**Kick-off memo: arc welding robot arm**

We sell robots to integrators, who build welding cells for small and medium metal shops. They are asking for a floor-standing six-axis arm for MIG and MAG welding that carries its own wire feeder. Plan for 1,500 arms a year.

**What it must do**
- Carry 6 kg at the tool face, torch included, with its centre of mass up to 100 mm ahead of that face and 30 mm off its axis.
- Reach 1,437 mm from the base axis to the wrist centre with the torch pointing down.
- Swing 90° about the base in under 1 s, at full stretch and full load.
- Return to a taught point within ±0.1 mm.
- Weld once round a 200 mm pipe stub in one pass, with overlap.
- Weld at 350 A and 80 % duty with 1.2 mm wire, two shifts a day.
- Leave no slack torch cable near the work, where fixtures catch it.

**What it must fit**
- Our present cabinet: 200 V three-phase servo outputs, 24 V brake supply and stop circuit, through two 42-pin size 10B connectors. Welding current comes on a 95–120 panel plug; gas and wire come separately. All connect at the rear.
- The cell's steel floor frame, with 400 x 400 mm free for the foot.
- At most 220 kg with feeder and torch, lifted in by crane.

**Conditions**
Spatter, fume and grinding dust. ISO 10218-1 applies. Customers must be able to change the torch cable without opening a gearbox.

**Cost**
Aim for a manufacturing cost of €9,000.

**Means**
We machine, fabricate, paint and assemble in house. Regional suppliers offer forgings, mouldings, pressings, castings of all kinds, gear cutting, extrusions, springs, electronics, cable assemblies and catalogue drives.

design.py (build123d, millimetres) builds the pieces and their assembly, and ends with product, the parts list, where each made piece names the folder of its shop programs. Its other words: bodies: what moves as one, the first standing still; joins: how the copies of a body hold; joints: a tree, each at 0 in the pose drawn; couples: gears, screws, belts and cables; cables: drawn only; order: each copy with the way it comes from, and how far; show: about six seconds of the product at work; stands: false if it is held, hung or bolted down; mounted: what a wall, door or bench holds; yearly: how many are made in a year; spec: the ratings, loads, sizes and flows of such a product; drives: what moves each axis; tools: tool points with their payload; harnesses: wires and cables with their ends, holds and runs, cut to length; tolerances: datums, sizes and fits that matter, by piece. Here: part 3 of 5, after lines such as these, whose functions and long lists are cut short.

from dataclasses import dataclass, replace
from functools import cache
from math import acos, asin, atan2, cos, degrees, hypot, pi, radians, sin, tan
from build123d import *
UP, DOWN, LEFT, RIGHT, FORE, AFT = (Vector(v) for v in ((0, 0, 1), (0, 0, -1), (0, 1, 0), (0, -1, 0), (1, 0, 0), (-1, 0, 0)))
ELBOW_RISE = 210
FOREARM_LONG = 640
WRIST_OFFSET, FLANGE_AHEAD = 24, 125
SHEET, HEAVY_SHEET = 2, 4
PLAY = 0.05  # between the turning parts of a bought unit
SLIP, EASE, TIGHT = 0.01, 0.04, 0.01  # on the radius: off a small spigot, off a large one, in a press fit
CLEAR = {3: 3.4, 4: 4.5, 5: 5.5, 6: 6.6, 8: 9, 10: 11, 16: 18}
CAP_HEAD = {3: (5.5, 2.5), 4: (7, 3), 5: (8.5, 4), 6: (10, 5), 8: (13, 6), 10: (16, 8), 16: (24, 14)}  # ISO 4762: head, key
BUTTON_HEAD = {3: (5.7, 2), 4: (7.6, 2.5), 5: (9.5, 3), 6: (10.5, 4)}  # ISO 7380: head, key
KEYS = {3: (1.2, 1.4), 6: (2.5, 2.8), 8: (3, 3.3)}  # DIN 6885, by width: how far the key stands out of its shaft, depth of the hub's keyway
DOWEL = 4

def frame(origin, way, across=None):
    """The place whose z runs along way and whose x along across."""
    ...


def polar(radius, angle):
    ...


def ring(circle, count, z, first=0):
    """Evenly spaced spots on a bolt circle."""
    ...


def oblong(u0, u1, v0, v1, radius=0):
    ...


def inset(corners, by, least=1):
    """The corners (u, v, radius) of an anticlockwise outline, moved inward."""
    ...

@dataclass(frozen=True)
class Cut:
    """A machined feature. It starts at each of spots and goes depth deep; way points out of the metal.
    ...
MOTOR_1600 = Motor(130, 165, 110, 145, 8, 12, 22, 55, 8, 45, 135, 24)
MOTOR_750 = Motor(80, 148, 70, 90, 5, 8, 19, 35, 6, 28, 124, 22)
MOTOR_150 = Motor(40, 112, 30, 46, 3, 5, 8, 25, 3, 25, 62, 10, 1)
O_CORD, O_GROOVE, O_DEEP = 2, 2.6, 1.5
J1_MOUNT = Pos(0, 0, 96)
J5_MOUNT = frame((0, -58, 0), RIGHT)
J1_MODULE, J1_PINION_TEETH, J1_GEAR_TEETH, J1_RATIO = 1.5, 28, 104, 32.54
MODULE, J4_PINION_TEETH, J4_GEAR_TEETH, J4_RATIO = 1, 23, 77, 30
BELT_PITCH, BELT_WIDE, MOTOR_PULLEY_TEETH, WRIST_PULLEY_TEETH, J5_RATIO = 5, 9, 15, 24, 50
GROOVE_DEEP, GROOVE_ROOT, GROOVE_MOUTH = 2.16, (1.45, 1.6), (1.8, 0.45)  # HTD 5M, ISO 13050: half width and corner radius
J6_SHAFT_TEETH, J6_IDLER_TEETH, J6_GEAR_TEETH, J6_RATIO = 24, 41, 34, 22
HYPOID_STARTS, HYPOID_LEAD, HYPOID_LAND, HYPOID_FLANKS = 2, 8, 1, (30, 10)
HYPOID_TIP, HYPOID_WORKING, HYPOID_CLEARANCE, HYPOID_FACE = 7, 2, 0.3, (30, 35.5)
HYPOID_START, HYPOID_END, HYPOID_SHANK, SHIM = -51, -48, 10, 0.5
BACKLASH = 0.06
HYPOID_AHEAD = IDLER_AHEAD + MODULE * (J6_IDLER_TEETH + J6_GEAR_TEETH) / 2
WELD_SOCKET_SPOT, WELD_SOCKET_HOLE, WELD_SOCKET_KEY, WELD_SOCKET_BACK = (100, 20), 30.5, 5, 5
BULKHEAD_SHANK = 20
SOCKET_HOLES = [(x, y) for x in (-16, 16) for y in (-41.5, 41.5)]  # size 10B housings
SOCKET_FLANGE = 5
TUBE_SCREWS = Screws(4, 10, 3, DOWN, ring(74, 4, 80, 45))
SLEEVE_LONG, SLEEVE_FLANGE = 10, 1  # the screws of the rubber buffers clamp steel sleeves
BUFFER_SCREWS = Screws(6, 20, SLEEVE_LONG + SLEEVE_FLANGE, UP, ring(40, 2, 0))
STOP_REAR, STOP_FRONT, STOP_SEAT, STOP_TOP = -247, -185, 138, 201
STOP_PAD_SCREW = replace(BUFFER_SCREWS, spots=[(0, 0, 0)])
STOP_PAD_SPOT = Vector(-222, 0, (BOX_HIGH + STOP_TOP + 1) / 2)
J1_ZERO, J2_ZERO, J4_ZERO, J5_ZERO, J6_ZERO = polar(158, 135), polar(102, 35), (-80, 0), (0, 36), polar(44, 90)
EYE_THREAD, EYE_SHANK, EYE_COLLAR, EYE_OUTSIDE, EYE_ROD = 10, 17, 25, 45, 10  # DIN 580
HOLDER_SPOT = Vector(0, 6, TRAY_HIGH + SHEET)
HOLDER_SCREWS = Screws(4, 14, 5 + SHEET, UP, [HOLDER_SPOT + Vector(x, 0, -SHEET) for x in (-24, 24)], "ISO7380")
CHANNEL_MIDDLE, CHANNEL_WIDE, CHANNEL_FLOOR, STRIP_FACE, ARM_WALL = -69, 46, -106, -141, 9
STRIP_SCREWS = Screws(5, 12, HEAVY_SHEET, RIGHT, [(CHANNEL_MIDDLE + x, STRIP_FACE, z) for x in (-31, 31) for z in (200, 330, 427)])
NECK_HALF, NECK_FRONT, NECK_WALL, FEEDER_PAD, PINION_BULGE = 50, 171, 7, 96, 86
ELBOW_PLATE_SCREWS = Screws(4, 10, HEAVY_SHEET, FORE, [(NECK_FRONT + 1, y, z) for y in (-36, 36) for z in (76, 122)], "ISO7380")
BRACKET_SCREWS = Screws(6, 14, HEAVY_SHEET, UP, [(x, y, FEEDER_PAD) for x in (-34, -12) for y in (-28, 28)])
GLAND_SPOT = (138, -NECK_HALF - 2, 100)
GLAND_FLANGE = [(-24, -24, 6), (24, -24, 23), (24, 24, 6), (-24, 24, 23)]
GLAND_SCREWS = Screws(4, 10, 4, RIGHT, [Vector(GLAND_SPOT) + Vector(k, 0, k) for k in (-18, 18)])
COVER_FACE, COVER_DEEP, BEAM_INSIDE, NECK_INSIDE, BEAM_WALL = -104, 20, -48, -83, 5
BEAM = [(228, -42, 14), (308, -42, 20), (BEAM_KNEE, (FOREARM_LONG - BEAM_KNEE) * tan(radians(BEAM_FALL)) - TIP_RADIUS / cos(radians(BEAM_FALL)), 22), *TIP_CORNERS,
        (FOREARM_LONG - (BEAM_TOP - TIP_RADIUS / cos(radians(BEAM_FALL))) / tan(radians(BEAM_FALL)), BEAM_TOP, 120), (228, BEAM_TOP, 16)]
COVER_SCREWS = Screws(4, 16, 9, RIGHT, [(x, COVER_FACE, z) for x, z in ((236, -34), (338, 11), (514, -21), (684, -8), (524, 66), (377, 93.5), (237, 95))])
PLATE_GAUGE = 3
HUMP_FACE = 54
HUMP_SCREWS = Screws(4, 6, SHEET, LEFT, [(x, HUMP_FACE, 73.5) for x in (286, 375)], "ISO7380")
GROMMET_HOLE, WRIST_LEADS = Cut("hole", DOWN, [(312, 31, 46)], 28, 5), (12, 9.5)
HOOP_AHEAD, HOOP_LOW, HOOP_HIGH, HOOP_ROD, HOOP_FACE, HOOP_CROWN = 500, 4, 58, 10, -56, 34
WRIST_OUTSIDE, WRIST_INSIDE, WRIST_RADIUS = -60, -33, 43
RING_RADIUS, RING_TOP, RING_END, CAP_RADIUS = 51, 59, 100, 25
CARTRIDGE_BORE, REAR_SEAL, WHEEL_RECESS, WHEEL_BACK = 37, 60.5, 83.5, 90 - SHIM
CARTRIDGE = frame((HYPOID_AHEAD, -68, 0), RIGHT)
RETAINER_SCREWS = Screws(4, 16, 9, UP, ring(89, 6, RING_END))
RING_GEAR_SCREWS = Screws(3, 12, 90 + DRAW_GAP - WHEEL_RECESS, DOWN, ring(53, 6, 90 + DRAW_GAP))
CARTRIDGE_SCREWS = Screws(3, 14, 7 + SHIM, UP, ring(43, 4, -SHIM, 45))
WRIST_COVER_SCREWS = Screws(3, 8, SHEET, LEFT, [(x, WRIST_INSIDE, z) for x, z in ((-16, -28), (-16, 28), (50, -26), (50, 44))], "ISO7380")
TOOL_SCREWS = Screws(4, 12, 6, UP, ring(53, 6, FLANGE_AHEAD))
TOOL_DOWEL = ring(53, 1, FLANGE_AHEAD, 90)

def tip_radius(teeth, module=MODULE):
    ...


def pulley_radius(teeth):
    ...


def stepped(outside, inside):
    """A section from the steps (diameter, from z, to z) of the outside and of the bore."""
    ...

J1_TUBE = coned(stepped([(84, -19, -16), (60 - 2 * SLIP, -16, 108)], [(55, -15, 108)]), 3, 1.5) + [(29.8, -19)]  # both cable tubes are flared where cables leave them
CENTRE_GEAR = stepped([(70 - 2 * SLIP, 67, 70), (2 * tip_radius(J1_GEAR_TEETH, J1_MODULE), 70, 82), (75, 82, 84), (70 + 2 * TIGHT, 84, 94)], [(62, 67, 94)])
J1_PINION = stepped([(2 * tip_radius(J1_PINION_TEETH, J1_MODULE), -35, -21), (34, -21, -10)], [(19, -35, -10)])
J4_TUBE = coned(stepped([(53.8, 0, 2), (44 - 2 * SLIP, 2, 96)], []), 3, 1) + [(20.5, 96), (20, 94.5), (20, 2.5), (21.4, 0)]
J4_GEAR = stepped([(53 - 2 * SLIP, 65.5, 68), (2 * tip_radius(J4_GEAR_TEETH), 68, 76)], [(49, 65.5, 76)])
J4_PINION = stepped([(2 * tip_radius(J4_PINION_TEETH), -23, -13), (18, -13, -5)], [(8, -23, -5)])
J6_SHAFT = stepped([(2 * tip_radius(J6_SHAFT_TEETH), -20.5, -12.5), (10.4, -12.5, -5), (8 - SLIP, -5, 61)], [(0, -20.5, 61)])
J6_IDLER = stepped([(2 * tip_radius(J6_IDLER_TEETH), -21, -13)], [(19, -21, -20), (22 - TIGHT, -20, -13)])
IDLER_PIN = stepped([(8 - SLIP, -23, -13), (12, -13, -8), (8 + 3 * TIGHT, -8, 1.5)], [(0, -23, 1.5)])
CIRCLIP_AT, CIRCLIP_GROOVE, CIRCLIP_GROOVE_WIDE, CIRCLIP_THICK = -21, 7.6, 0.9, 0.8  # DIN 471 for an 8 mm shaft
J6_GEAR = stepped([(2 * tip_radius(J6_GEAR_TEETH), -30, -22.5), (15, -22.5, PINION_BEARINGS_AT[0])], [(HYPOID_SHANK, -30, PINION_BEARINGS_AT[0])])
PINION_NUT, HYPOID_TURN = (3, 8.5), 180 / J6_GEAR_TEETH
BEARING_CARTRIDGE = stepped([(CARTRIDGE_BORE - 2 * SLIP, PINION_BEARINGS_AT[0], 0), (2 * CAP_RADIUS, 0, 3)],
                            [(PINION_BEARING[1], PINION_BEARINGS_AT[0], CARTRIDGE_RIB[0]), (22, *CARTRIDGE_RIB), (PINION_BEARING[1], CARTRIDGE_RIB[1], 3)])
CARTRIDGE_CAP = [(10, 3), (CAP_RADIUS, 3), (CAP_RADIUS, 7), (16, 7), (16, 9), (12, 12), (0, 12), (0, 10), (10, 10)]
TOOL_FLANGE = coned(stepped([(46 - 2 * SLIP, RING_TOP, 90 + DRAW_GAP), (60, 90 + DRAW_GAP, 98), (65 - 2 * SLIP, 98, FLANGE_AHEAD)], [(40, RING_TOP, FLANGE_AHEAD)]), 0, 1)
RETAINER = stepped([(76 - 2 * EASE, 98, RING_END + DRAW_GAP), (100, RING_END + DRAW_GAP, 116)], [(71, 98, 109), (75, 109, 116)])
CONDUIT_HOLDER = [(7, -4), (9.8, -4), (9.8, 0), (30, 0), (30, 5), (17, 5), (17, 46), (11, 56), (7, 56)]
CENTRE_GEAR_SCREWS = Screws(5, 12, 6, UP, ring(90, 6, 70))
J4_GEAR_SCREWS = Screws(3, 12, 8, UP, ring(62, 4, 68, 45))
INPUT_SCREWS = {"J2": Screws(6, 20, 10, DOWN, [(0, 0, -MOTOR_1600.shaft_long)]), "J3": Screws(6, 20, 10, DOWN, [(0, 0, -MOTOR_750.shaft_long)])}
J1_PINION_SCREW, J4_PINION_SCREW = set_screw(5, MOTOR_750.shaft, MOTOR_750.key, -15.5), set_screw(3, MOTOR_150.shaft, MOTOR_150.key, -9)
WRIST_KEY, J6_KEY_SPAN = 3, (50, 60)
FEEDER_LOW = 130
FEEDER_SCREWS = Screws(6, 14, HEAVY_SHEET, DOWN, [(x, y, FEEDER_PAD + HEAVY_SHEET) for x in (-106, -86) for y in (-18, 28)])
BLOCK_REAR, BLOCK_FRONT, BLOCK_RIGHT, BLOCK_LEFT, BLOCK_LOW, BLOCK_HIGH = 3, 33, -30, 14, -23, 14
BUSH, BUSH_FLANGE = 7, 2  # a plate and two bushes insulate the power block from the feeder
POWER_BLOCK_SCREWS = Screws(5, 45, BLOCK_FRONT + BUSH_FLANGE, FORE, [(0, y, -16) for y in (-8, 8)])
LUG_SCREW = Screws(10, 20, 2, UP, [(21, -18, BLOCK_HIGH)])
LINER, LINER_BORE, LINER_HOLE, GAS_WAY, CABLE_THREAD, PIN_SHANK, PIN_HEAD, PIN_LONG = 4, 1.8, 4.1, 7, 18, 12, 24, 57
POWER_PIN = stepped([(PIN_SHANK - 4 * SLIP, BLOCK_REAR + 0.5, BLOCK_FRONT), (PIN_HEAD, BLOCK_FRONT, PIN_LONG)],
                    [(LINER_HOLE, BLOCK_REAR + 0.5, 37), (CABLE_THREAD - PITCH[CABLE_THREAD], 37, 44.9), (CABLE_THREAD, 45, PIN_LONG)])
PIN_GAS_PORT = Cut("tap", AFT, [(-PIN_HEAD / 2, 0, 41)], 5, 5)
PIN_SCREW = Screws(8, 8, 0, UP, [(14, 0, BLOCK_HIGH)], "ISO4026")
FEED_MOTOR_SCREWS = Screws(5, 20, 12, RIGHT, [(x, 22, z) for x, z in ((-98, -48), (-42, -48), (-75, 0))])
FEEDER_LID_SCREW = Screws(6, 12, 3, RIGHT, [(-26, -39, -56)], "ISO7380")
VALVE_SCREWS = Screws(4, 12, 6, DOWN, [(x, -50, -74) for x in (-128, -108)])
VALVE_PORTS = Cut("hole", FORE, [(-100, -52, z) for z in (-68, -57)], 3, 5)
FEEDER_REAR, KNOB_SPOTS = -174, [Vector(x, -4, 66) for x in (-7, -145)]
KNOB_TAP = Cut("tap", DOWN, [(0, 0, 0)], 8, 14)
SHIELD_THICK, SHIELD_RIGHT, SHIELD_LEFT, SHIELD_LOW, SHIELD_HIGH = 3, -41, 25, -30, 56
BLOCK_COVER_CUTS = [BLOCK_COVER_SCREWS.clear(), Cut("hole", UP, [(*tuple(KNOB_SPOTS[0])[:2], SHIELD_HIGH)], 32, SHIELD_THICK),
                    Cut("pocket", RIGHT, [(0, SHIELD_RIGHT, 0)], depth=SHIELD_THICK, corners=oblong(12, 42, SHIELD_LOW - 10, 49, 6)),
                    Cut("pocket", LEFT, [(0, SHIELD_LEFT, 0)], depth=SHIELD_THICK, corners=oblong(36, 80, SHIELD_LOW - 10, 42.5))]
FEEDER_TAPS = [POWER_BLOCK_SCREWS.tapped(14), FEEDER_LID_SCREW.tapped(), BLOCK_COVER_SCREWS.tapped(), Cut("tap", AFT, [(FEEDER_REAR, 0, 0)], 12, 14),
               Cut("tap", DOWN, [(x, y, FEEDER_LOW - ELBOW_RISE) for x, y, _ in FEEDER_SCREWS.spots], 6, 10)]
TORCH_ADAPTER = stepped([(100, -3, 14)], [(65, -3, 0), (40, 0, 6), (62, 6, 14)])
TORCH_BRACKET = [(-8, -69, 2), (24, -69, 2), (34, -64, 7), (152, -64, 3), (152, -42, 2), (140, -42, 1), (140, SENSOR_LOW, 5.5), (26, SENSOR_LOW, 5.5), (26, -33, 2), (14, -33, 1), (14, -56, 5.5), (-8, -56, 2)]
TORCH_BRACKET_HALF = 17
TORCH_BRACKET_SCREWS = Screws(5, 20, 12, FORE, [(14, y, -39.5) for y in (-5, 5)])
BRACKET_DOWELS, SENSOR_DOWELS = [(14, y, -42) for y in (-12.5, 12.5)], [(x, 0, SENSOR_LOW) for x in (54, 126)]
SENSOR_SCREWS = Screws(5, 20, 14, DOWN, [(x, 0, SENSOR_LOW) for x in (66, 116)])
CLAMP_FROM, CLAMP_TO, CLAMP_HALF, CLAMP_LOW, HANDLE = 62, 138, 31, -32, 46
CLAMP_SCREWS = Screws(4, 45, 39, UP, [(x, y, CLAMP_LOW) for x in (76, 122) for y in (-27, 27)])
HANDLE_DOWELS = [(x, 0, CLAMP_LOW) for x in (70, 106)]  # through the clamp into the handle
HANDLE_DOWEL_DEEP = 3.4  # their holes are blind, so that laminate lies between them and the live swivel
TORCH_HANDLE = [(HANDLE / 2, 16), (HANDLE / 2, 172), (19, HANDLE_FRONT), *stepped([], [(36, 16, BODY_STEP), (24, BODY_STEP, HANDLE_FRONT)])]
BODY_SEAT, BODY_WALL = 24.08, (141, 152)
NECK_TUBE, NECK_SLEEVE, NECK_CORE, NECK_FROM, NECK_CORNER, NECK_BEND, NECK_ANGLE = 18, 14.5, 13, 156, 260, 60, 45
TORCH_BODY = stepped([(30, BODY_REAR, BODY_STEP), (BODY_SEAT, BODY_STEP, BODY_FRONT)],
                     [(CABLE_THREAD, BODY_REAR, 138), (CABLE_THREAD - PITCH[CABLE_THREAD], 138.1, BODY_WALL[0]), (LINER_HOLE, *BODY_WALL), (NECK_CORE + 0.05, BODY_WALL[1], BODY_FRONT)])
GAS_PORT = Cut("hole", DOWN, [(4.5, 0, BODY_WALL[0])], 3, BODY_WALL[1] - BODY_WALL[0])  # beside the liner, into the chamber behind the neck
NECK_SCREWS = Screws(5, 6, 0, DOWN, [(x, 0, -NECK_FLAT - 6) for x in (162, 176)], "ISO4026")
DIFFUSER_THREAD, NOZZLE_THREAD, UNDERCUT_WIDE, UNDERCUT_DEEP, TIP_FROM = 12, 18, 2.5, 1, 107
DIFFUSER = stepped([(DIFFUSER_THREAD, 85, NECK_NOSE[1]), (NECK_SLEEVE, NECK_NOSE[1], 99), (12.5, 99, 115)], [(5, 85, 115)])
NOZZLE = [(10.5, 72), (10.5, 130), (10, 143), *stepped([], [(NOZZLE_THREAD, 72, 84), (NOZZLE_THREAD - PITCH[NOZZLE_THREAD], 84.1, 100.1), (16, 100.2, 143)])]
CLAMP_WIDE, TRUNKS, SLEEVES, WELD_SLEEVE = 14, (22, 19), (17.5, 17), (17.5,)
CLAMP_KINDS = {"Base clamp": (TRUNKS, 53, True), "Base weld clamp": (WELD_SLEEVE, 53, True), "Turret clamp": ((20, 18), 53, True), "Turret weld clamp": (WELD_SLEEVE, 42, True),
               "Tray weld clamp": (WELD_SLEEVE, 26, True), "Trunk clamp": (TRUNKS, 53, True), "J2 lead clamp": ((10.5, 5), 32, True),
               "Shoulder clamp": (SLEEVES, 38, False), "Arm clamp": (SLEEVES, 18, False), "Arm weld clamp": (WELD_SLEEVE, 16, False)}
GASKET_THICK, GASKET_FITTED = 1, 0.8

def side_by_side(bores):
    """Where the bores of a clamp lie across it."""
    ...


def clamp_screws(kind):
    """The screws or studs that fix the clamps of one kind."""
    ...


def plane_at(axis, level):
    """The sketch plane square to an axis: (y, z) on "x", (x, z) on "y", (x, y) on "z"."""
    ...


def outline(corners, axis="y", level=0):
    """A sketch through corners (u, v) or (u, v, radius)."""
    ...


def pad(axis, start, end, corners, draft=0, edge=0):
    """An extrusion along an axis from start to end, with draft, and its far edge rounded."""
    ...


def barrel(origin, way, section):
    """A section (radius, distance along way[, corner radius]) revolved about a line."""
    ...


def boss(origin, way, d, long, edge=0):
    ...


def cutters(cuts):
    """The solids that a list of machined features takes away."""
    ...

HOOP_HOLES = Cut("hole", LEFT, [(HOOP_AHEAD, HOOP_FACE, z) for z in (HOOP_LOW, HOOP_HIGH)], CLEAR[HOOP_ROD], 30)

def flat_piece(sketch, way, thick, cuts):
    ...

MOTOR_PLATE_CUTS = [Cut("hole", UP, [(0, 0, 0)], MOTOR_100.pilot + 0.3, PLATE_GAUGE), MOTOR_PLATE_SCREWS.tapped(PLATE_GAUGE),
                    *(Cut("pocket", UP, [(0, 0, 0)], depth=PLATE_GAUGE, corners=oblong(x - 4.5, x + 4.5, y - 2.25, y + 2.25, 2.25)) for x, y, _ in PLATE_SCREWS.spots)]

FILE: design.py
def make_guide_strip():
    corners = [(-102, 150, 8), (-30, 146, 8), (-26, 205, 200), (-31, 330, 600), (-27, 460, 200), (-26, 538, 10), (-106, 546, 10), (-108, 470, 200), (-113, 330, 600), (-108, 194, 200)]
    return flat_piece(outline(corners, "y", STRIP_FACE), RIGHT, HEAVY_SHEET, [STRIP_SCREWS.clear(), clamp_screws("Arm clamp").clear(), clamp_screws("Arm weld clamp").clear()])


def make_elbow_plate():
    """Closes the neck's front, and shields the harness's entry from spatter."""
    return flat_piece(outline([(-66, 69, 4), (44, 69, 4), (44, 130, 4), (-94, 130, 6), (-94, 92, 6)], "x", NECK_FRONT + 1), FORE, HEAVY_SHEET, [ELBOW_PLATE_SCREWS.clear()])


def make_motor_plate():
    """Slides in its slots to tension a belt."""
    return flat_piece(outline(oblong(-21, 21, -20.5, 42, 3), "z"), DOWN, PLATE_GAUGE, MOTOR_PLATE_CUTS)


def make_hump_plate():
    return flat_piece(outline(oblong(280, 381, 53, 94, 4), "y", HUMP_FACE), LEFT, SHEET, [HUMP_SCREWS.clear()])


def make_wrist_cover():
    zero = Cut("hole", DOWN, [(*J5_ZERO, -30)], DOWEL + 1, 10).moved(J5_MOUNT)
    return flat_piece(outline([(-36, -40, 30), (RING_TOP - 1, -31, 3), (RING_TOP - 1, 54, 4), (40, 56, 16), (-36, 34, 30)], "y", WRIST_INSIDE), LEFT, SHEET, [WRIST_COVER_SCREWS.clear(), zero])


def make_pinion_shim():
    """Sets the hypoid pinion's depth; the fitter takes one of 0.3 to 0.7."""
    return flat_piece(Circle(CAP_RADIUS) - Circle(CARTRIDGE_BORE / 2 + 0.15), DOWN, SHIM, [CARTRIDGE_SCREWS.clear()])


def make_wheel_shim():
    """Sets the hypoid's backlash in the same way."""
    return flat_piece(Pos(0, 0, WHEEL_BACK) * (Circle(32) - Circle(23.15)), UP, SHIM, [RING_GEAR_SCREWS.clear()])


def make_forearm_gasket():
    with BuildPart() as gasket:
        extrude(outline(BEAM, "y", COVER_FACE), GASKET_THICK, dir=RIGHT)
        with BuildPart(mode=Mode.SUBTRACT):
            extrude(outline(inset(BEAM, BEAM_WALL), "y", COVER_FACE), GASKET_THICK, dir=RIGHT)
            add([boss(spot, RIGHT, 12, GASKET_THICK) for spot in COVER_SCREWS.spots], mode=Mode.SUBTRACT)
        add(cutters([COVER_SCREWS.clear()]), mode=Mode.SUBTRACT)
    return gasket.part


BRACKET_REAR, BRACKET_RIGHT = -118, -44  # where the bends begin
BRACKET_TOP = [(BRACKET_REAR, BRACKET_RIGHT + 4), (BRACKET_REAR + 4, BRACKET_RIGHT + 4), (BRACKET_REAR + 4, BRACKET_RIGHT), (-54, BRACKET_RIGHT), (-54, -38), (0, -38, 4), (0, 44, 4), (BRACKET_REAR, 44)]
BRACKET_DROP = 130
BRACKET_CHEEK = [(BRACKET_REAR + 4, 0), (BRACKET_REAR + 4, -BRACKET_DROP, 3), (-80, -BRACKET_DROP, 3), (-80, -68, 60), (-54, -26, 10), (-54, 0)]  # x, and z from the end of the bend


def make_feeder_bracket():
    t, low = HEAVY_SHEET, FEEDER_PAD - HEAVY_SHEET
    with BuildPart() as bracket:
        extrude(outline(BRACKET_TOP, "z", FEEDER_PAD), t, dir=UP)
        revolve(outline(oblong(BRACKET_REAR + 4, -54, FEEDER_PAD, FEEDER_PAD + t), "y", BRACKET_RIGHT), Axis((0, BRACKET_RIGHT, low), FORE), 90)
        extrude(outline([(x, low + z, *r) for x, z, *r in BRACKET_CHEEK], "y", BRACKET_RIGHT - t), t, dir=RIGHT)
        revolve(outline(oblong(BRACKET_RIGHT + 4, 44, FEEDER_PAD, FEEDER_PAD + t), "x", BRACKET_REAR), Axis((BRACKET_REAR, 0, low), RIGHT), 90)
        extrude(outline(oblong(BRACKET_RIGHT + 4, 44, low - BRACKET_DROP, low), "x", BRACKET_REAR - t), t, dir=AFT)
        add(cutters([BRACKET_SCREWS.clear(), FEEDER_SCREWS.clear()]), mode=Mode.SUBTRACT)
    return bracket.part


# ---- Turned pieces and gears

def chamfered(section, size=0.4):
    """The section with a lead-in on each square outside corner."""
    result = []
    for before, corner, after in zip(section[-1:] + section[:-1], section, section[1:] + section[:1]):
        at = Vector(corner)
        back, on = Vector(before) - at, Vector(after) - at
        square = abs(back.dot(on)) < 1e-6 and on.cross(back).Z > 0 and at.X > 0
        result += [(round(p.X, 4), round(p.Y, 4)) for p in (at + back.normalized() * size, at + on.normalized() * size)] if square else [corner]
    return result


def turned(section, cuts=(), gaps=None, long=0):
    """A revolved piece with its holes; gaps is the sketch of its tooth spaces, or of a groove."""
    with BuildPart() as piece:
        revolve(outline(chamfered(section)), Axis.Z)
        if gaps:
            extrude(gaps, long, dir=UP, mode=Mode.SUBTRACT)
        if cuts:
            add(cutters(cuts), mode=Mode.SUBTRACT)
    return piece.part


def span(section, radius):
    """From and to z of the step that has this radius."""
    heights = [z for r, z in section if abs(r - radius) < 1e-6]
    return min(heights), max(heights)


def gear(section, teeth, module=MODULE, cuts=()):
    """A blank with involute teeth of 20 degrees, one of them on +x."""
    pitch = module * teeth / 2
    base, root, over = pitch * cos(radians(20)), pitch - 1.25 * module, pitch + 1.1 * module

    def flank(radius, side):
        roll = acos(min(base / radius, 1))
        half_tooth = (pi * module / 2 - BACKLASH) / (2 * pitch) + tan(radians(20)) - radians(20) - tan(roll) + roll
        return polar(radius, side * (180 / teeth - degrees(half_tooth)))

    start = max(base, root)
    low, high = span(section, tip_radius(teeth, module))
    with BuildSketch() as gap:
        with BuildLine():
            for side in (-1, 1):
                ThreePointArc(flank(start, side), flank((start + over) / 2, side), flank(over, side))
                if root < base:
                    Line(flank(root, side), flank(start, side))
            for radius in (root, over):
                Line(flank(radius, -1), flank(radius, 1))
        make_face()
    return turned(section, cuts, [Pos(0, 0, low) * Rot(0, 0, (k + 0.5) * 360 / teeth) * gap.face() for k in range(teeth)], high - low)


def keyway(section, key):
    """Through the bore of a hub, on +x."""
    (bore, _), (low, high) = min(section), span(section, min(section)[0])
    return Cut("pocket", UP, [(0, 0, high)], depth=high - low, corners=oblong(0, bore + KEYS[key][1], -key / 2, key / 2))


def key_on(shaft, key, z0, z1, play=0):
    return pad("z", z0, z1, oblong(shaft / 2 - 1.8, shaft / 2 + KEYS[key][0] + 6 * play, -key / 2, key / 2))


def set_screw_hole(screw, section):
    z = screw.spots[0][2]
    outside = max(r for (r, z0), (_, z1) in zip(section, section[1:]) if z0 < z < z1)
    return Cut("tap", FORE, [(outside, 0, z)], screw.m, outside - min(r for r, _ in section) + 1)


J1_TUBE_CUTS, HOLDER_CUTS = [TUBE_SCREWS.clear().moved(J1_MOUNT.inverse())], [HOLDER_SCREWS.clear().moved(Pos(-HOLDER_SPOT))]
CENTRE_GEAR_CUTS = [CENTRE_GEAR_SCREWS.sunk(10, 6), CENTRE_GEAR_SCREWS.clear()]
TOOL_FLANGE_CUTS = [RING_GEAR_SCREWS.tapped(), TOOL_SCREWS.tapped(), Cut("ream", UP, TOOL_DOWEL, DOWEL, 5)]
RETAINER_CUTS = [RETAINER_SCREWS.sunk(8, 7), RETAINER_SCREWS.clear(), Cut("ream", UP, [(*J6_ZERO, 116)], DOWEL, 8)]
ON_TORCH = frame((0, 0, 0), FORE).inverse()  # from the tool's frame to that of its turned pieces
ADAPTER_CUTS = [TOOL_SCREWS.clear().moved(Pos(0, 0, -FLANGE_AHEAD)), Cut("ream", UP, TOOL_DOWEL, 4.1, 6).moved(Pos(0, 0, 6 - FLANGE_AHEAD)),
                Cut("ream", UP, [(*J6_ZERO, 14)], DOWEL, 17), TORCH_BRACKET_SCREWS.tapped().moved(ON_TORCH), Cut("ream", FORE, BRACKET_DOWELS, DOWEL, 5).moved(ON_TORCH)]
GAS_GALLERY = Cut("hole", DOWN, [(0, 0, DIFFUSER[0][1])], GAS_WAY, 19)  # round the liner
DIFFUSER_FLATS = [Cut("pocket", UP, [(0, 0, 115)], depth=7, corners=oblong(*sorted((side * 5.5, side * 16)), -9, 9, 3.5)) for side in (-1, 1)]
DIFFUSER_CUTS = [GAS_GALLERY, *(Cut("hole", way, [way * 6.25 + UP * 102], 2, 3.5) for way in (FORE, LEFT, AFT, RIGHT)), Cut("tap", UP, [(0, 0, 115)], 6, 11), *DIFFUSER_FLATS]
J6_KEY = oblong(-WRIST_KEY / 2, WRIST_KEY / 2, *J6_KEY_SPAN, WRIST_KEY / 2)
J6_KEY_SEAT = Cut("pocket", FORE, [(4 + KEYS[WRIST_KEY][0], 0, 0)], depth=WRIST_KEY, corners=J6_KEY)


def make_j1_cable_tube():
    return turned(J1_TUBE, J1_TUBE_CUTS)


def make_centre_gear():
    return gear(CENTRE_GEAR, J1_GEAR_TEETH, J1_MODULE, CENTRE_GEAR_CUTS)


def make_j1_pinion():
    return gear(J1_PINION, J1_PINION_TEETH, J1_MODULE, [keyway(J1_PINION, MOTOR_750.key), set_screw_hole(J1_PINION_SCREW, J1_PINION)])


def make_j4_cable_tube():
    return turned(J4_TUBE)


def make_j4_gear():
    return gear(J4_GEAR, J4_GEAR_TEETH, cuts=[J4_GEAR_SCREWS.clear()])


def make_j4_pinion():
    return gear(J4_PINION, J4_PINION_TEETH, cuts=[keyway(J4_PINION, MOTOR_150.key), set_screw_hole(J4_PINION_SCREW, J4_PINION)])


def make_j6_shaft():
    return gear(J6_SHAFT, J6_SHAFT_TEETH, cuts=[J6_KEY_SEAT])


def make_j6_idler():
    return gear(J6_IDLER, J6_IDLER_TEETH)


def make_idler_pin():
    with BuildSketch(Plane.XY.offset(CIRCLIP_AT)) as groove:
        Circle(CIRCLIP_GROOVE)
        Circle(CIRCLIP_GROOVE / 2, mode=Mode.SUBTRACT)
    return turned(IDLER_PIN, gaps=groove.sketch, long=CIRCLIP_GROOVE_WIDE)


def make_j6_gear():
    return gear(J6_GEAR, J6_GEAR_TEETH, cuts=[keyway(J6_GEAR, WRIST_KEY)])


def make_bearing_cartridge():
    return turned(BEARING_CARTRIDGE, [CARTRIDGE_SCREWS.clear()])


def make_cartridge_cap():
    return turned(CARTRIDGE_CAP, [CARTRIDGE_SCREWS.clear()])


def make_tool_flange():
    return turned(TOOL_FLANGE, TOOL_FLANGE_CUTS)


def make_bearing_retainer():
    return turned(RETAINER, RETAINER_CUTS)


def make_conduit_holder():
    return turned(CONDUIT_HOLDER, HOLDER_CUTS)


# ---- Buffers and cable hoop

def make_j2_front_buffer():
    """A rubber block with two sunk screws, standing on z = 0."""
    high, nose = 54, 15
    with BuildPart() as block:
        add(pad("z", 0, high, oblong(-31, 31, -17, 17), 1))
        fillet(block.faces().sort_by(Axis.Z)[-1].edges().filter_by(Axis.X), nose)
        for spot in BUFFER_SCREWS.spots:
            add(barrel(spot, UP, [(0, 0), (4.3, 0), (4.5, SLEEVE_LONG), (6.6, SLEEVE_LONG), (7.1, high), (0, high)]), mode=Mode.SUBTRACT)
    return block.part


STOP_PAD = oblong(STOP_REAR - STOP_PAD_SPOT.X, STOP_FRONT - STOP_PAD_SPOT.X, STOP_PAD_SPOT.Z - STOP_TOP, STOP_TOP - STOP_PAD_SPOT.Z, 3)
STOP_PAD_HOLE = Cut("hole", DOWN, STOP_PAD_SCREW.spots, 9, SLEEVE_LONG)


def make_j1_buffer():
    """A pad on one side of the J1 stop."""
    return flat_piece(outline(STOP_PAD, "z"), UP, SLEEVE_LONG, [STOP_PAD_HOLE])


HOOP_RADIUS = (HOOP_HIGH - HOOP_LOW) / 2
HOOP_END, HOOP_THREAD = HOOP_FACE - HOOP_HOLES.depth - 7, 47


def make_cable_hoop():
    turn = HOOP_CROWN - HOOP_RADIUS
    with BuildPart() as hoop:
        with BuildLine(Plane.YZ) as path:
            Line((HOOP_END, HOOP_LOW), (turn, HOOP_LOW))
            ThreePointArc((turn, HOOP_LOW), (HOOP_CROWN, HOOP_LOW + HOOP_RADIUS), (turn, HOOP_HIGH))
            Line((turn, HOOP_HIGH), (HOOP_END, HOOP_HIGH))
        with BuildSketch(Plane((0, HOOP_END, HOOP_LOW), z_dir=LEFT)):
            Circle(HOOP_ROD / 2)
        sweep(path=path.wire())
    return hoop.part


# ---- Power block and torch

POWER_BLOCK_CUTS = [Cut("ream", FORE, [(BLOCK_FRONT, 0, 0)], PIN_SHANK, BLOCK_FRONT - BLOCK_REAR), Cut("hole", FORE, POWER_BLOCK_SCREWS.above(BLOCK_FRONT), BUSH, BLOCK_FRONT - BLOCK_REAR),
                    LUG_SCREW.tapped(), PIN_SCREW.tapped(10)]
TORCH_BRACKET_CUTS = [TORCH_BRACKET_SCREWS.clear(), SENSOR_SCREWS.clear(), Cut("ream", AFT, BRACKET_DOWELS, DOWEL, 6), Cut("ream", UP, SENSOR_DOWELS, DOWEL, 6)]
TORCH_CLAMP = [(-CLAMP_HALF, CLAMP_LOW, 1), (CLAMP_HALF, CLAMP_LOW, 1), (CLAMP_HALF, 29, 22), (-CLAMP_HALF, 29, 22)]
CLAMP_SLIT = oblong(0, CLAMP_HALF + 1, -9, -7)
CLAMP_NOTCHES = [Cut("pocket", UP, [(0, 0, z)], depth=22, corners=oblong(x - 4.5, x + 4.5, *sorted((y * 5 / 6, y * 3 / 2)), 4.25)) for x, y, z in CLAMP_SCREWS.above(CLAMP_SCREWS.grip + 22)]
TORCH_CLAMP_CUTS = [CLAMP_SCREWS.clear(), Cut("ream", DOWN, HANDLE_DOWELS, DOWEL, 10)]
HANDLE_CUTS = [Cut(kind, DOWN, [(x, 0, -HANDLE / 2) for x, _, _ in spots], d, depth).moved(ON_TORCH) for kind, spots, d, depth in (("ream", HANDLE_DOWELS, DOWEL, HANDLE_DOWEL_DEEP), ("hole", NECK_SCREWS.spots, CLEAR[NECK_SCREWS.m], 12))]
TORCH_BODY_CUTS = [GAS_PORT, Cut("tap", DOWN, [(x, 0, -BODY_SEAT / 2) for x, _, _ in NECK_SCREWS.spots], NECK_SCREWS.m, 7).moved(ON_TORCH)]


def make_power_block():
    return flat_piece(outline(oblong(BLOCK_REAR, BLOCK_FRONT, BLOCK_RIGHT, BLOCK_LEFT, 1), "z", BLOCK_LOW), UP, BLOCK_HIGH - BLOCK_LOW, POWER_BLOCK_CUTS)


def make_block_insulator():
    """Stands out all round the power block."""
    holes = [Cut("hole", FORE, POWER_BLOCK_SCREWS.above(BLOCK_REAR), BUSH + 0.2, BLOCK_REAR), Cut("hole", FORE, [(BLOCK_REAR, 0, 0)], LINER, BLOCK_REAR)]
    return flat_piece(outline(inset(oblong(BLOCK_RIGHT, BLOCK_LEFT, BLOCK_LOW, BLOCK_HIGH, 1), -2), "x"), FORE, BLOCK_REAR, holes)


def make_power_block_cover():
    """Bent from sheet; it keeps tools off power block, lug, pin and cable fitting."""
    t, right, left, low, high = SHIELD_THICK, SHIELD_RIGHT, SHIELD_LEFT, SHIELD_LOW, SHIELD_HIGH
    with BuildPart() as cover:
        add(pad("x", 1, 76, [(right, low), (right + t, low), (right + t, high - t, 3), (left - t, high - t, 3), (left - t, low), (left, low), (left, high, 6), (right, high, 6)]))
        add(pad("y", left - t, left, oblong(-22, 6, -8, 38, 4)))  # lies on the feeder's frame
        add(cutters(BLOCK_COVER_CUTS), mode=Mode.SUBTRACT)
    return cover.part


def make_power_block_angle():
    """Covers the block's right side, to 10 mm below the lug, and its underside."""
    t, top = SHIELD_THICK, 4
    return pad("x", BLOCK_REAR + 1, BLOCK_FRONT - 1, [(BLOCK_RIGHT - t, BLOCK_LOW - t), (BLOCK_LEFT - 2, BLOCK_LOW - t), (BLOCK_LEFT - 2, BLOCK_LOW),
                                                      (BLOCK_RIGHT, BLOCK_LOW), (BLOCK_RIGHT, top), (BLOCK_RIGHT - t, top)])


def make_power_pin():
    """Screws onto the torch cable's rear end, and leads the gas into it; it passes the bores of J6 and J4 when the cable is changed."""
    return turned(POWER_PIN, [PIN_GAS_PORT])


def make_torch_adapter():
    return turned(TORCH_ADAPTER, ADAPTER_CUTS)


def make_torch_bracket():
    return flat_piece(outline(TORCH_BRACKET, "y", -TORCH_BRACKET_HALF), LEFT, 2 * TORCH_BRACKET_HALF, TORCH_BRACKET_CUTS)


def torch_clamp_body():
    return pad("x", CLAMP_FROM, CLAMP_TO, TORCH_CLAMP)


def make_torch_clamp():
    with BuildPart() as clamp:
        add(torch_clamp_body())
        add(boss((0, 0, 0), FORE, HANDLE, CLAMP_TO), mode=Mode.SUBTRACT)
        extrude(outline(CLAMP_SLIT, "x"), CLAMP_TO, dir=FORE, mode=Mode.SUBTRACT)
        add(cutters(CLAMP_NOTCHES + TORCH_CLAMP_CUTS), mode=Mode.SUBTRACT)
    return clamp.part


def make_torch_handle():
    return turned(TORCH_HANDLE, HANDLE_CUTS)


def make_torch_body():
    return turned(TORCH_BODY, TORCH_BODY_CUTS)

def along_neck(outside, bore, start, finish):
    """A tube on the neck's line, from start on the handle's axis to finish on the nozzle's."""
    ahead, down = polar(finish, -NECK_ANGLE)
    with BuildPart() as tube:
        with BuildLine(Plane.XZ) as path:
            FilletPolyline((start, 0), (NECK_CORNER, 0), (NECK_CORNER + ahead, down), radius=NECK_BEND)
        with BuildSketch(Plane.YZ.offset(start)):
            Circle(outside / 2)
            Circle(bore / 2, mode=Mode.SUBTRACT)
        sweep(path=path.wire())
    return tube.part


def undercut(section, m):
    with BuildSketch(Plane.XY.offset(span(section, m / 2)[1] - UNDERCUT_WIDE)) as groove:
        Circle(m)
        Circle(m / 2 - UNDERCUT_DEEP, mode=Mode.SUBTRACT)
    return groove.sketch


def make_gas_diffuser():
    return turned(DIFFUSER, DIFFUSER_CUTS, undercut(DIFFUSER, DIFFUSER_THREAD), UNDERCUT_WIDE)


def make_gas_nozzle():
    return turned(NOZZLE)


# ---- Bought parts

@cache
def make_screw(standard, m, length):
    head, key = {"ISO4762": CAP_HEAD, "ISO7380": BUTTON_HEAD, "ISO4026": {m: (m, m / 2)}}[standard][m]
    top = {"ISO4762": m, "ISO7380": 0.55 * m, "ISO4026": 0}[standard]
    crown = {"ISO4762": [(head / 2, 0), (head / 2, 0.9 * top), (head / 2 - 0.1 * m, top)], "ISO7380": [(head / 2, 0), (head / 2, 0.15 * top), (0.4 * head, 0.65 * top), (0.22 * head, top)], "ISO4026": []}[standard]
    with BuildPart() as screw:
        revolve(outline([(0, -length), (m / 2 - 0.4, -length), (m / 2, 0.4 - length), (m / 2, 0), *crown, (0, top)]), Axis.Z)
        with BuildSketch(Plane.XY.offset(top)):
            RegularPolygon(key / 2, 6, major_radius=False)
        extrude(amount=-0.4 * m, mode=Mode.SUBTRACT)
    return screw.part


def make_ring(bore, outside, wide, lead_in=0.3):
    """A washer, standoff or dowel."""
    section = stepped([(outside, 0, wide)], [(bore, 0, wide)])
    with BuildPart() as piece:
        revolve(outline(chamfered(section, lead_in) if lead_in else section), Axis.Z)
    return piece.part


def make_buffer_sleeve():
    return turned(stepped([(8.5, 0, SLEEVE_LONG), (13, SLEEVE_LONG, BUFFER_SCREWS.grip)], [(6.2, 0, BUFFER_SCREWS.grip)]))


def make_nut(m, flats, high):
    with BuildPart() as nut:
        with BuildSketch():
            RegularPolygon(flats / 2, 6, major_radius=False)
            Circle(m / 2, mode=Mode.SUBTRACT)
        extrude(amount=high)
    return nut.part


def make_circlip():
    with BuildPart() as circlip:
        with BuildSketch():
            Circle(CIRCLIP_GROOVE / 2 + 1.4)
            with Locations((5.2, -1.8), (5.2, 1.8)):  # lugs for the pliers
                Circle(1.4)
                Circle(0.6, mode=Mode.SUBTRACT)
            Circle(CIRCLIP_GROOVE / 2, mode=Mode.SUBTRACT)
            Rectangle(CIRCLIP_GROOVE, 1, align=(Align.MIN, Align.CENTER), mode=Mode.SUBTRACT)
        extrude(amount=CIRCLIP_THICK)
    return circlip.part


def make_bearing_ring(bore, outside, wide, inner):
    race = bore + 0.32 * (outside - bore)
    return make_ring(bore, race, wide) if inner else make_ring(race + 2 * PLAY, outside, wide)


def make_lip_seal(bore, outside, wide):
    r, big = bore / 2, outside / 2
    k = min(1, (big - r) / 4)
    section = [(r + 0.8 * k, 0), (big, 0), (big, wide), (big - 1.2 * k, wide), (big - 1.2 * k, 1.5 * k), (r + 1.8 * k, 1.5 * k), (r + 1.4 * k, wide - k), (r, wide - k), (r, wide - 2.5 * k)]
    with BuildPart() as seal:
        revolve(outline(chamfered(section, 0.4 * k)), Axis.Z)
    return seal.part


def make_o_ring(bore):
    with BuildPart() as seal:
        Torus((bore + O_CORD) / 2, O_CORD / 2)
    return seal.part


def motor_rotor_section(motor, play=0):
    """Shaft with bearing journals, magnet drum, brake disc and encoder disc."""
    d, a, brake = motor.shaft + 2 * play - (0 if play else 2 * SLIP), motor.square, motor.length - motor.encoder
    air = 10 * play
    steps = [(d, -motor.shaft_long), (0.5 * a + 2 * air, 0.2 * brake - air), (d, 0.7 * brake + air), (0.6 * a + 2 * air, 0.82 * brake - play), (d, 0.86 * brake + play),
             (0.5 * a + 2 * air, brake + 8 - air), (0, brake + 10 + air)]
    return stepped([(size, z0, z1) for (size, z0), (_, z1) in zip(steps, steps[1:])], [(0, steps[0][1], steps[-1][1])])


@cache
def make_motor_stator(motor):
    half, brake = motor.square / 2, motor.length - motor.encoder
    with BuildPart() as stator:
        extrude(outline(oblong(-half, half, -half, half, half / 8), "z"), brake)
        with Locations([(x, y, motor.flange) for x, y, _ in ring(motor.circle + 2.8 * motor.screw, 4, 0, 45)]):  # the corners leave room for the key
            Box(4.2 * motor.screw, 4.2 * motor.screw, brake, align=(Align.CENTER, Align.CENTER, Align.MIN), mode=Mode.SUBTRACT)
        add(boss((0, 0, 0), DOWN, motor.pilot - 2 * SLIP, 3, 0.5))
        add(boss((0, 0, brake), UP, 0.86 * motor.square, motor.encoder, half / 6))
        x, y, z = motor.socket_at(1)
        add(pad("x", half / 2, x + motor.socket / 2, oblong(-y - motor.socket / 2, y + motor.socket / 2, *sorted((z, z - 14 * motor.plug_way)), 2)))
        add([barrel(motor.socket_at(side), DOWN * motor.plug_way, oblong(0.3 * motor.socket, 0.42 * motor.socket, 0, 10)) for side in (-1, 1)], mode=Mode.SUBTRACT)
        revolve(outline(motor_rotor_section(motor, PLAY)), Axis.Z, mode=Mode.SUBTRACT)
        add(cutters([motor.screws(0).clear()]), mode=Mode.SUBTRACT)
    return stator.part


@cache
def make_motor_rotor(motor):
    with BuildPart() as rotor:
        revolve(outline(motor_rotor_section(motor)), Axis.Z)
        add(key_on(motor.shaft, motor.key, 2 - motor.shaft_long, -7))
        if motor in (MOTOR_1600, MOTOR_750):
            add(cutters([INPUT_SCREWS["J2" if motor is MOTOR_1600 else "J3"].tapped()]), mode=Mode.SUBTRACT)
    return rotor.part


def with_play(section):
    """The room that a turning part sweeps, from the axis outward."""
    heights = [z for _, z in section]
    swept = [(0, heights[0]), *section[1:heights.index(max(heights)) + 1], (0, max(heights))]
    return [(max(r, 0), z) for r, z, _ in inset([(*corner, 0) for corner in swept], -PLAY)]


def o_groove(bore, z0, z1):
    return outline(oblong(bore / 2, bore / 2 + O_GROOVE, z0, z1))


def make_reducer_case(unit):
    """It is sold with its main bearing and its output seal."""
    face = unit.case_bolts.spots[0][2]
    with BuildPart() as case:
        revolve(outline(chamfered(unit.case)), Axis.Z)
        for section in (unit.output, unit.input):
            revolve(outline(with_play(section)), Axis.Z, mode=Mode.SUBTRACT)
        add(cutters([unit.case_bolts.clear()]), mode=Mode.SUBTRACT)
        if unit.case_ring:
            revolve(o_groove(unit.case_ring, face - O_DEEP, face), Axis.Z, mode=Mode.SUBTRACT)
    return case.part


def make_reducer_output(unit):
    with BuildPart() as output:
        revolve(outline(unit.output), Axis.Z)
        revolve(outline(with_play(unit.input)), Axis.Z, mode=Mode.SUBTRACT)
        add(cutters([unit.output_bolts.tapped()]), mode=Mode.SUBTRACT)
        if unit.output_ring:
            revolve(o_groove(unit.output_ring, 0, O_DEEP), Axis.Z, mode=Mode.SUBTRACT)
    return output.part


def make_reducer_input(unit, feature, mode=Mode.SUBTRACT):
    """The eccentric sleeve or wave generator, with its keyway, key or tapped holes."""
    with BuildPart() as shaft:
        revolve(outline(unit.input), Axis.Z)
        add(feature, mode=mode)
    return shaft.part


def hypoid_groove(radius):
    """From and to z of the pinion's groove at a radius, about its middle."""
    half = (HYPOID_LEAD / HYPOID_STARTS - HYPOID_LAND) / 2
    return [side * (half - (HYPOID_TIP - radius) * tan(radians(angle))) for side, angle in zip((-1, 1), HYPOID_FLANKS)]


def make_hypoid_pinion():
    shoulder, root, over = J6_GEAR[0][1], HYPOID_TIP - HYPOID_WORKING - HYPOID_CLEARANCE, HYPOID_TIP + HYPOID_CLEARANCE
    blank = stepped([(2 * HYPOID_TIP, HYPOID_END, shoulder), (HYPOID_SHANK - SLIP, shoulder, PINION_NUT[1] + 0.5)], [(0, HYPOID_END, PINION_NUT[1] + 0.5)])
    section = outline([(root, z) for z in hypoid_groove(root)] + [(over, z) for z in reversed(hypoid_groove(over))])
    groove = sweep(section, Helix(HYPOID_LEAD, HYPOID_LEAD, HYPOID_TIP, lefthand=True), is_frenet=True)
    with BuildPart() as pinion:
        add(Rot(0, 0, 90) * turned(blank))
        for start in range(HYPOID_STARTS):
            for turn in range(2):
                add(Pos(0, 0, HYPOID_START + turn * HYPOID_LEAD) * Rot(0, 0, start * 360 / HYPOID_STARTS) * groove, mode=Mode.SUBTRACT)
        add(key_on(HYPOID_SHANK, WRIST_KEY, shoulder + 1, shoulder + 7))
    return pinion.part


def hypoid_gap(radius, high):
    """From and to which angle of the wheel the pinion's thread sweeps, at a radius and a height over the pinion's axis."""
    chord, advance, ends = (HYPOID_TIP ** 2 - high ** 2) ** 0.5, HYPOID_LEAD * J6_RATIO / 360, []
    for across in (chord * k / 40 for k in range(-40, 41)):
        along = max(radius ** 2 - (across - WRIST_OFFSET) ** 2, 0) ** 0.5
        z = along + CARTRIDGE.position.Y - HYPOID_START
        if z > 0:
            wound = z + HYPOID_LEAD * (degrees(atan2(across, high)) - HYPOID_TURN) / 360
            low, top = hypoid_groove(hypot(high, across))
            ends += [degrees(atan2(across - WRIST_OFFSET, -along)) + (wound - flank) / advance for flank in (top, low + HYPOID_LEAD / HYPOID_STARTS)]
    return min(ends), max(ends)


def hypoid_tooth(high):
    """The section of a wheel's tooth at a height over the pinion's axis."""
    sides = []
    for radius in (HYPOID_FACE[0] + 0.1, sum(HYPOID_FACE) / 2, HYPOID_FACE[1] - 0.1):
        low, top = HYPOID_TIP - HYPOID_WORKING, HYPOID_TIP - HYPOID_CLEARANCE
        first, last = (a + (b - a) * (high - low) / (top - low) for a, b in zip(hypoid_gap(radius, low), hypoid_gap(radius, top)))
        play = degrees(BACKLASH / radius)
        sides.append((polar(radius, last + play), polar(radius, first + 360 / (HYPOID_STARTS * J6_RATIO) - play)))
    flanks = [Edge.make_three_point_arc(*flank) for flank in zip(*sides)]
    return Pos(0, 0, HYPOID_AHEAD + high) * Face(Wire([*flanks, Edge.make_line(*sides[0]), Edge.make_line(*sides[-1])]))


def make_hypoid_wheel():
    teeth, root = HYPOID_STARTS * J6_RATIO, HYPOID_AHEAD + HYPOID_TIP + HYPOID_CLEARANCE
    tooth = loft([hypoid_tooth(high) for high in (HYPOID_TIP - HYPOID_WORKING, HYPOID_TIP + 2 * HYPOID_CLEARANCE)], ruled=True)
    with BuildPart() as wheel:
        revolve(outline(stepped([(2 * HYPOID_FACE[1], root, 88), (64, 88, WHEEL_BACK)], [(2 * HYPOID_FACE[0], root, WHEEL_RECESS), (46, WHEEL_RECESS, WHEEL_BACK)])), Axis.Z)
        add([Rot(0, 0, k * 360 / teeth) * tooth for k in range(teeth)])
        add(cutters([RING_GEAR_SCREWS.clear()]), mode=Mode.SUBTRACT)
    return wheel.part


def make_pinion_nut():
    low, high = PINION_NUT
    return turned(stepped([(14, low, low + 1), (18, low + 1, high)], [(HYPOID_SHANK, low, high)]), [Cut("hole", UP, ring(18, 4, high), 3, high - low)])


def make_pulley(section, teeth, screw):
    """A stock HTD 5M pulley with one flange, bored and keywayed."""
    radius = pulley_radius(teeth)
    low, high = span(section, radius)
    flank = [((radius ** 2 - GROOVE_MOUTH[0] ** 2) ** 0.5, *GROOVE_MOUTH), (radius - GROOVE_DEEP, *GROOVE_ROOT)]
    groove = [(u, -v, corner) for u, v, corner in flank] + flank[::-1]
    rim = [(*polar(hypot(u, v), degrees(atan2(v, u)) + 360 * k / teeth), corner) for k in range(teeth) for u, v, corner in groove]
    gaps = plane_at("z", low) * Circle(radius + 1) - outline(rim, "z", low)
    return turned(section, [keyway(section, WRIST_KEY), set_screw_hole(screw, section)], gaps, high - low)


def make_j6_pulley_key():
    top = J6_KEY_SEAT.spots[0][0]
    return pad("x", top - WRIST_KEY, top, J6_KEY)


def belt_centres(motor):
    return hypot(FOREARM_LONG - motor.position.X, motor.position.Z)


def make_belt(motor):
    """A toothed belt as its back lies on the pulleys, the wrist's pulley at the origin."""
    small, large, far = pulley_radius(MOTOR_PULLEY_TEETH), pulley_radius(WRIST_PULLEY_TEETH), belt_centres(motor)
    leave = 90 - degrees(asin((large - small) / far))
    with BuildPart() as belt:
        with BuildSketch():
            for back, mode in ((1.6, Mode.ADD), (0, Mode.SUBTRACT)):
                (x0, y0), (x1, y1) = polar(large + back, leave), polar(small + back, leave)
                with BuildLine():
                    ThreePointArc((x0, y0), (-large - back, 0), (x0, -y0))
                    Line((x0, -y0), (far + x1, -y1))
                    ThreePointArc((far + x1, -y1), (far + small + back, 0), (far + x1, y1))
                    Line((far + x1, y1), (x0, y0))
                make_face(mode=mode)
        extrude(amount=BELT_WIDE)
    return belt.part


def make_harness_clamp(kind):
    bores, reach, stud = CLAMP_KINDS[kind]
    with BuildPart() as clamp:
        add(boss((0, 0, 0), FORE, 11, reach))
        add(boss((reach, 0, 0), FORE, 5, 6) if stud else boss((reach, 0, 0), AFT, 4, 6), mode=Mode.ADD if stud else Mode.SUBTRACT)
        for band, mode in ((5, Mode.ADD), (0, Mode.SUBTRACT)):
            add([boss((0, y, -CLAMP_WIDE / 2), UP, bore + band, CLAMP_WIDE) for bore, y in zip(bores, side_by_side(bores))], mode=mode)
    return clamp.part


def make_sleeve_gland():
    with BuildPart() as gland:
        add(pad("y", 0, -GLAND_SCREWS.grip, GLAND_FLANGE))
        add(pad("y", 0, -CLAMP_WIDE, oblong(-13, 13, -22, 22, 12), edge=2))
        add([boss((0, 0, -z), RIGHT, bore, CLAMP_WIDE) for bore, z in zip(SLEEVES, side_by_side(SLEEVES))], mode=Mode.SUBTRACT)
        add(cutters([GLAND_SCREWS.clear().moved(Pos(GLAND_SPOT).inverse())]), mode=Mode.SUBTRACT)
    return gland.part


def make_cable_grommet():
    hole, wall = GROMMET_HOLE.d, GROMMET_HOLE.depth
    return turned(stepped([(hole + 1, -wall - 2, -wall), (hole, -wall, 0), (hole + 5, 0, 2)], [(0, -wall - 2, 2)]),
                  [Cut("hole", UP, [(0, -y, 2)], bore, wall + 4) for bore, y in zip(WRIST_LEADS, side_by_side(WRIST_LEADS))])


def hood_pins():
    return boss((-24, 0, 36), FORE, 5, 48)


def make_panel_socket():
    """Size 10B bulkhead housing with its insert, and the latches shut over the hood's pins."""
    with BuildPart() as socket:
        add(pad("z", 0, SOCKET_FLANGE, oblong(-21.5, 21.5, -46.5, 46.5, 4)))
        add(pad("z", 0, 28, oblong(-21.5, 21.5, -36.5, 36.5, 5)))
        add(pad("z", 0, -10, oblong(-17, 17, -32, 32, 3)))
        add([pad("x", side * 21.5, side * 23, [(-7, 9, 6), (7, 9, 6), (24, 43, 4), (-7, 43, 6)]) for side in (-1, 1)])
        add(hood_pins(), mode=Mode.SUBTRACT)
        add([boss((x, y, 0), UP, CLEAR[4], SOCKET_FLANGE) for x, y in SOCKET_HOLES], mode=Mode.SUBTRACT)
    return socket.part


def make_connector_hood():
    with BuildPart() as hood:
        add(pad("z", 28, 88, oblong(-21.5, 21.5, -36.5, 36.5, 6), 1, 4))
        add([boss((0, -30, 62), RIGHT, 32, 20, 2), hood_pins()])
    return hood.part


def make_bulkhead(thread, collar, high, bore):
    """A socket or coupling whose threaded shank passes a wall of the connector box."""
    return turned(stepped([(thread, -BULKHEAD_SHANK, 0), (collar, 0, 6), (collar - 6, 6, high)], [(bore, -BULKHEAD_SHANK, high)]))


def make_welding_socket():
    """The live core; two shells keep it off the connector plate."""
    return turned(stepped([(20, -BULKHEAD_SHANK, 3), (24, 3, 12)], [(0, -BULKHEAD_SHANK, 12)]))


def make_socket_front_shell():
    spigot, key = WELD_SOCKET_HOLE - 0.5, (WELD_SOCKET_KEY - 0.5) / 2
    with BuildPart() as shell:
        add(turned(stepped([(spigot, 0.1 - SHEET, 0), (42, 0, 6), (28, 6, 12)], [(20.1, 0.1 - SHEET, 3), (24.1, 3, 12)])))
        add(pad("z", 0.1 - SHEET, 1, oblong(spigot / 2 - key, spigot / 2 + key, -key, key, 0.5)))
    return shell.part


def make_welding_plug():
    """Angled plug in a rubber boot, pushed over the socket's neck."""
    with BuildPart() as plug:
        add(boss((0, 0, 6), UP, 36, 52, 12))
        add(barrel((0, 0, 42), RIGHT, [(0, 0), (15, 0), (15, 72, 3), (12.5, 76), (12, 128, 2), (0, 128)]))
        add(boss((0, 0, 0), UP, 27.2, 12), mode=Mode.SUBTRACT)
    return plug.part


def make_eye_bolt():
    with BuildPart() as eye:
        Torus((EYE_OUTSIDE - EYE_ROD) / 2, EYE_ROD / 2, rotation=(90, 0, 0))
        add(barrel(DOWN * EYE_OUTSIDE / 2, UP, [(0, -EYE_SHANK), (EYE_THREAD / 2, -EYE_SHANK), (EYE_THREAD / 2, 0), (EYE_COLLAR / 2, 0), (EYE_COLLAR / 2 - 1, 6), (0, 8)]))
    return eye.part


def make_grease_nipple():
    return turned([(0, -5), (3, -5), (3, 0), (4.5, 0), (4.5, 3), (2.2, 4), (2.2, 6), (3.2, 7), (3.2, 8.5), (1.5, 10), (0, 10)])


def make_stud_foot(d, high, m, cuts=()):
    """A buffer or stand-off insulator on a threaded stud."""
    return turned(stepped([(m, -8, 0), (d, 0, high)], [(0, -8, high)]), cuts)


def make_insulating_bush():
    return turned(stepped([(BUSH - 0.1, 0.5, BLOCK_FRONT), (10, BLOCK_FRONT, POWER_BLOCK_SCREWS.grip)], [(5.1, 0.5, POWER_BLOCK_SCREWS.grip)]))


def make_feeder_frame():
    """Cast frame with two pairs of rolls and their guides, on the wire's line."""
    low = FEEDER_LOW - ELBOW_RISE
    with BuildPart() as feeder:
        add(pad("z", low, low + 10, oblong(-140, 0, -30, 40, 4)))
        add(pad("y", 10, 22, oblong(-146, 0, low, 44, 6)))
        for x0, x1 in ((-14, 0), (-152, -138)):
            add(pad("x", x0, x1, oblong(-30, 18, low + 4, 24, 3)))
        add([boss((x, 10, z), RIGHT, 30, 18, 1) for x in (-100, -50) for z in (-15.6, 15.6)])
        add(boss((FEEDER_REAR, 0, 0), FORE, 20, 24))
        for spot in KNOB_SPOTS:  # pressure rods with their spring sleeves
            add([boss(spot + UP * 10, DOWN, 8, 56), boss(spot, DOWN, 13, 16)])
        add(boss(FEEDER_LID_SCREW.spots[0], LEFT, 12, 50))
        add(pad("z", low, low + VALVE_SCREWS.grip, oblong(-136, -100, -58, -20, 3)))
        add(cutters([*FEEDER_TAPS, FEED_MOTOR_SCREWS.clear(), VALVE_SCREWS.clear(), Cut("hole", FORE, [(0, 0, 0)], 3, 180)]), mode=Mode.SUBTRACT)
    return feeder.part


def make_feeder_lid():
    with BuildPart() as lid:
        add(pad("y", 10, -42, oblong(-138, -14, -70, 42, 6), edge=3))
        add(pad("y", -42, -45, [(-128, -48, 4), (-30, -48, 4), (-30, 8, 4), (-70, 8, 4), (-70, 22, 4), (-128, 22, 4)], 20))
        add(pad("y", 10, -39, oblong(-135, -17, -67, 39, 3)), mode=Mode.SUBTRACT)
        add([pad("y", 11, -46, oblong(-150, -60, -80, -49, 3)), pad("x", -150, 0, oblong(-4, 20, -4, 4, 3.9))], mode=Mode.SUBTRACT)  # it comes off past the gas valve and the wire
        add(cutters([FEEDER_LID_SCREW.clear()]), mode=Mode.SUBTRACT)
    return lid.part


def make_feeder_motor():
    with BuildPart() as motor:
        add(pad("y", 22, 70, oblong(-110, -30, -62, 14, 14), edge=5))
        add(boss((-100, 52, -28), AFT, 56, 76, 6))
        add(cutters([FEED_MOTOR_SCREWS.tapped()]), mode=Mode.SUBTRACT)
    return motor.part


def make_feeder_knob():
    return turned(stepped([(26, 0, 20)], [(0, 0, 20)]), [KNOB_TAP, Cut("hole", DOWN, ring(29, 8, 0), 6, 20)])


def make_gas_valve():
    with BuildPart() as valve:
        add(pad("y", -42, -58, oblong(-136, -100, -74, -52, 3), edge=2))
        add([boss((x, -58, -63), RIGHT, 11, 6, 1) for x in (-127, -109)])
        add(cutters([VALVE_SCREWS.tapped(), VALVE_PORTS]), mode=Mode.SUBTRACT)
    return valve.part


def make_conduit_coupling():
    return turned(stepped([(12, -10, 0), (26, 0, 36), (16, 36, 46)], [(3, -10, 16), (12.5, 16, 46)]))


def make_conduit_boot():
    return turned([(8, 0), (11.5, 0), (9, 64), (6.25, 64), (6.25, 14), (8, 14)])
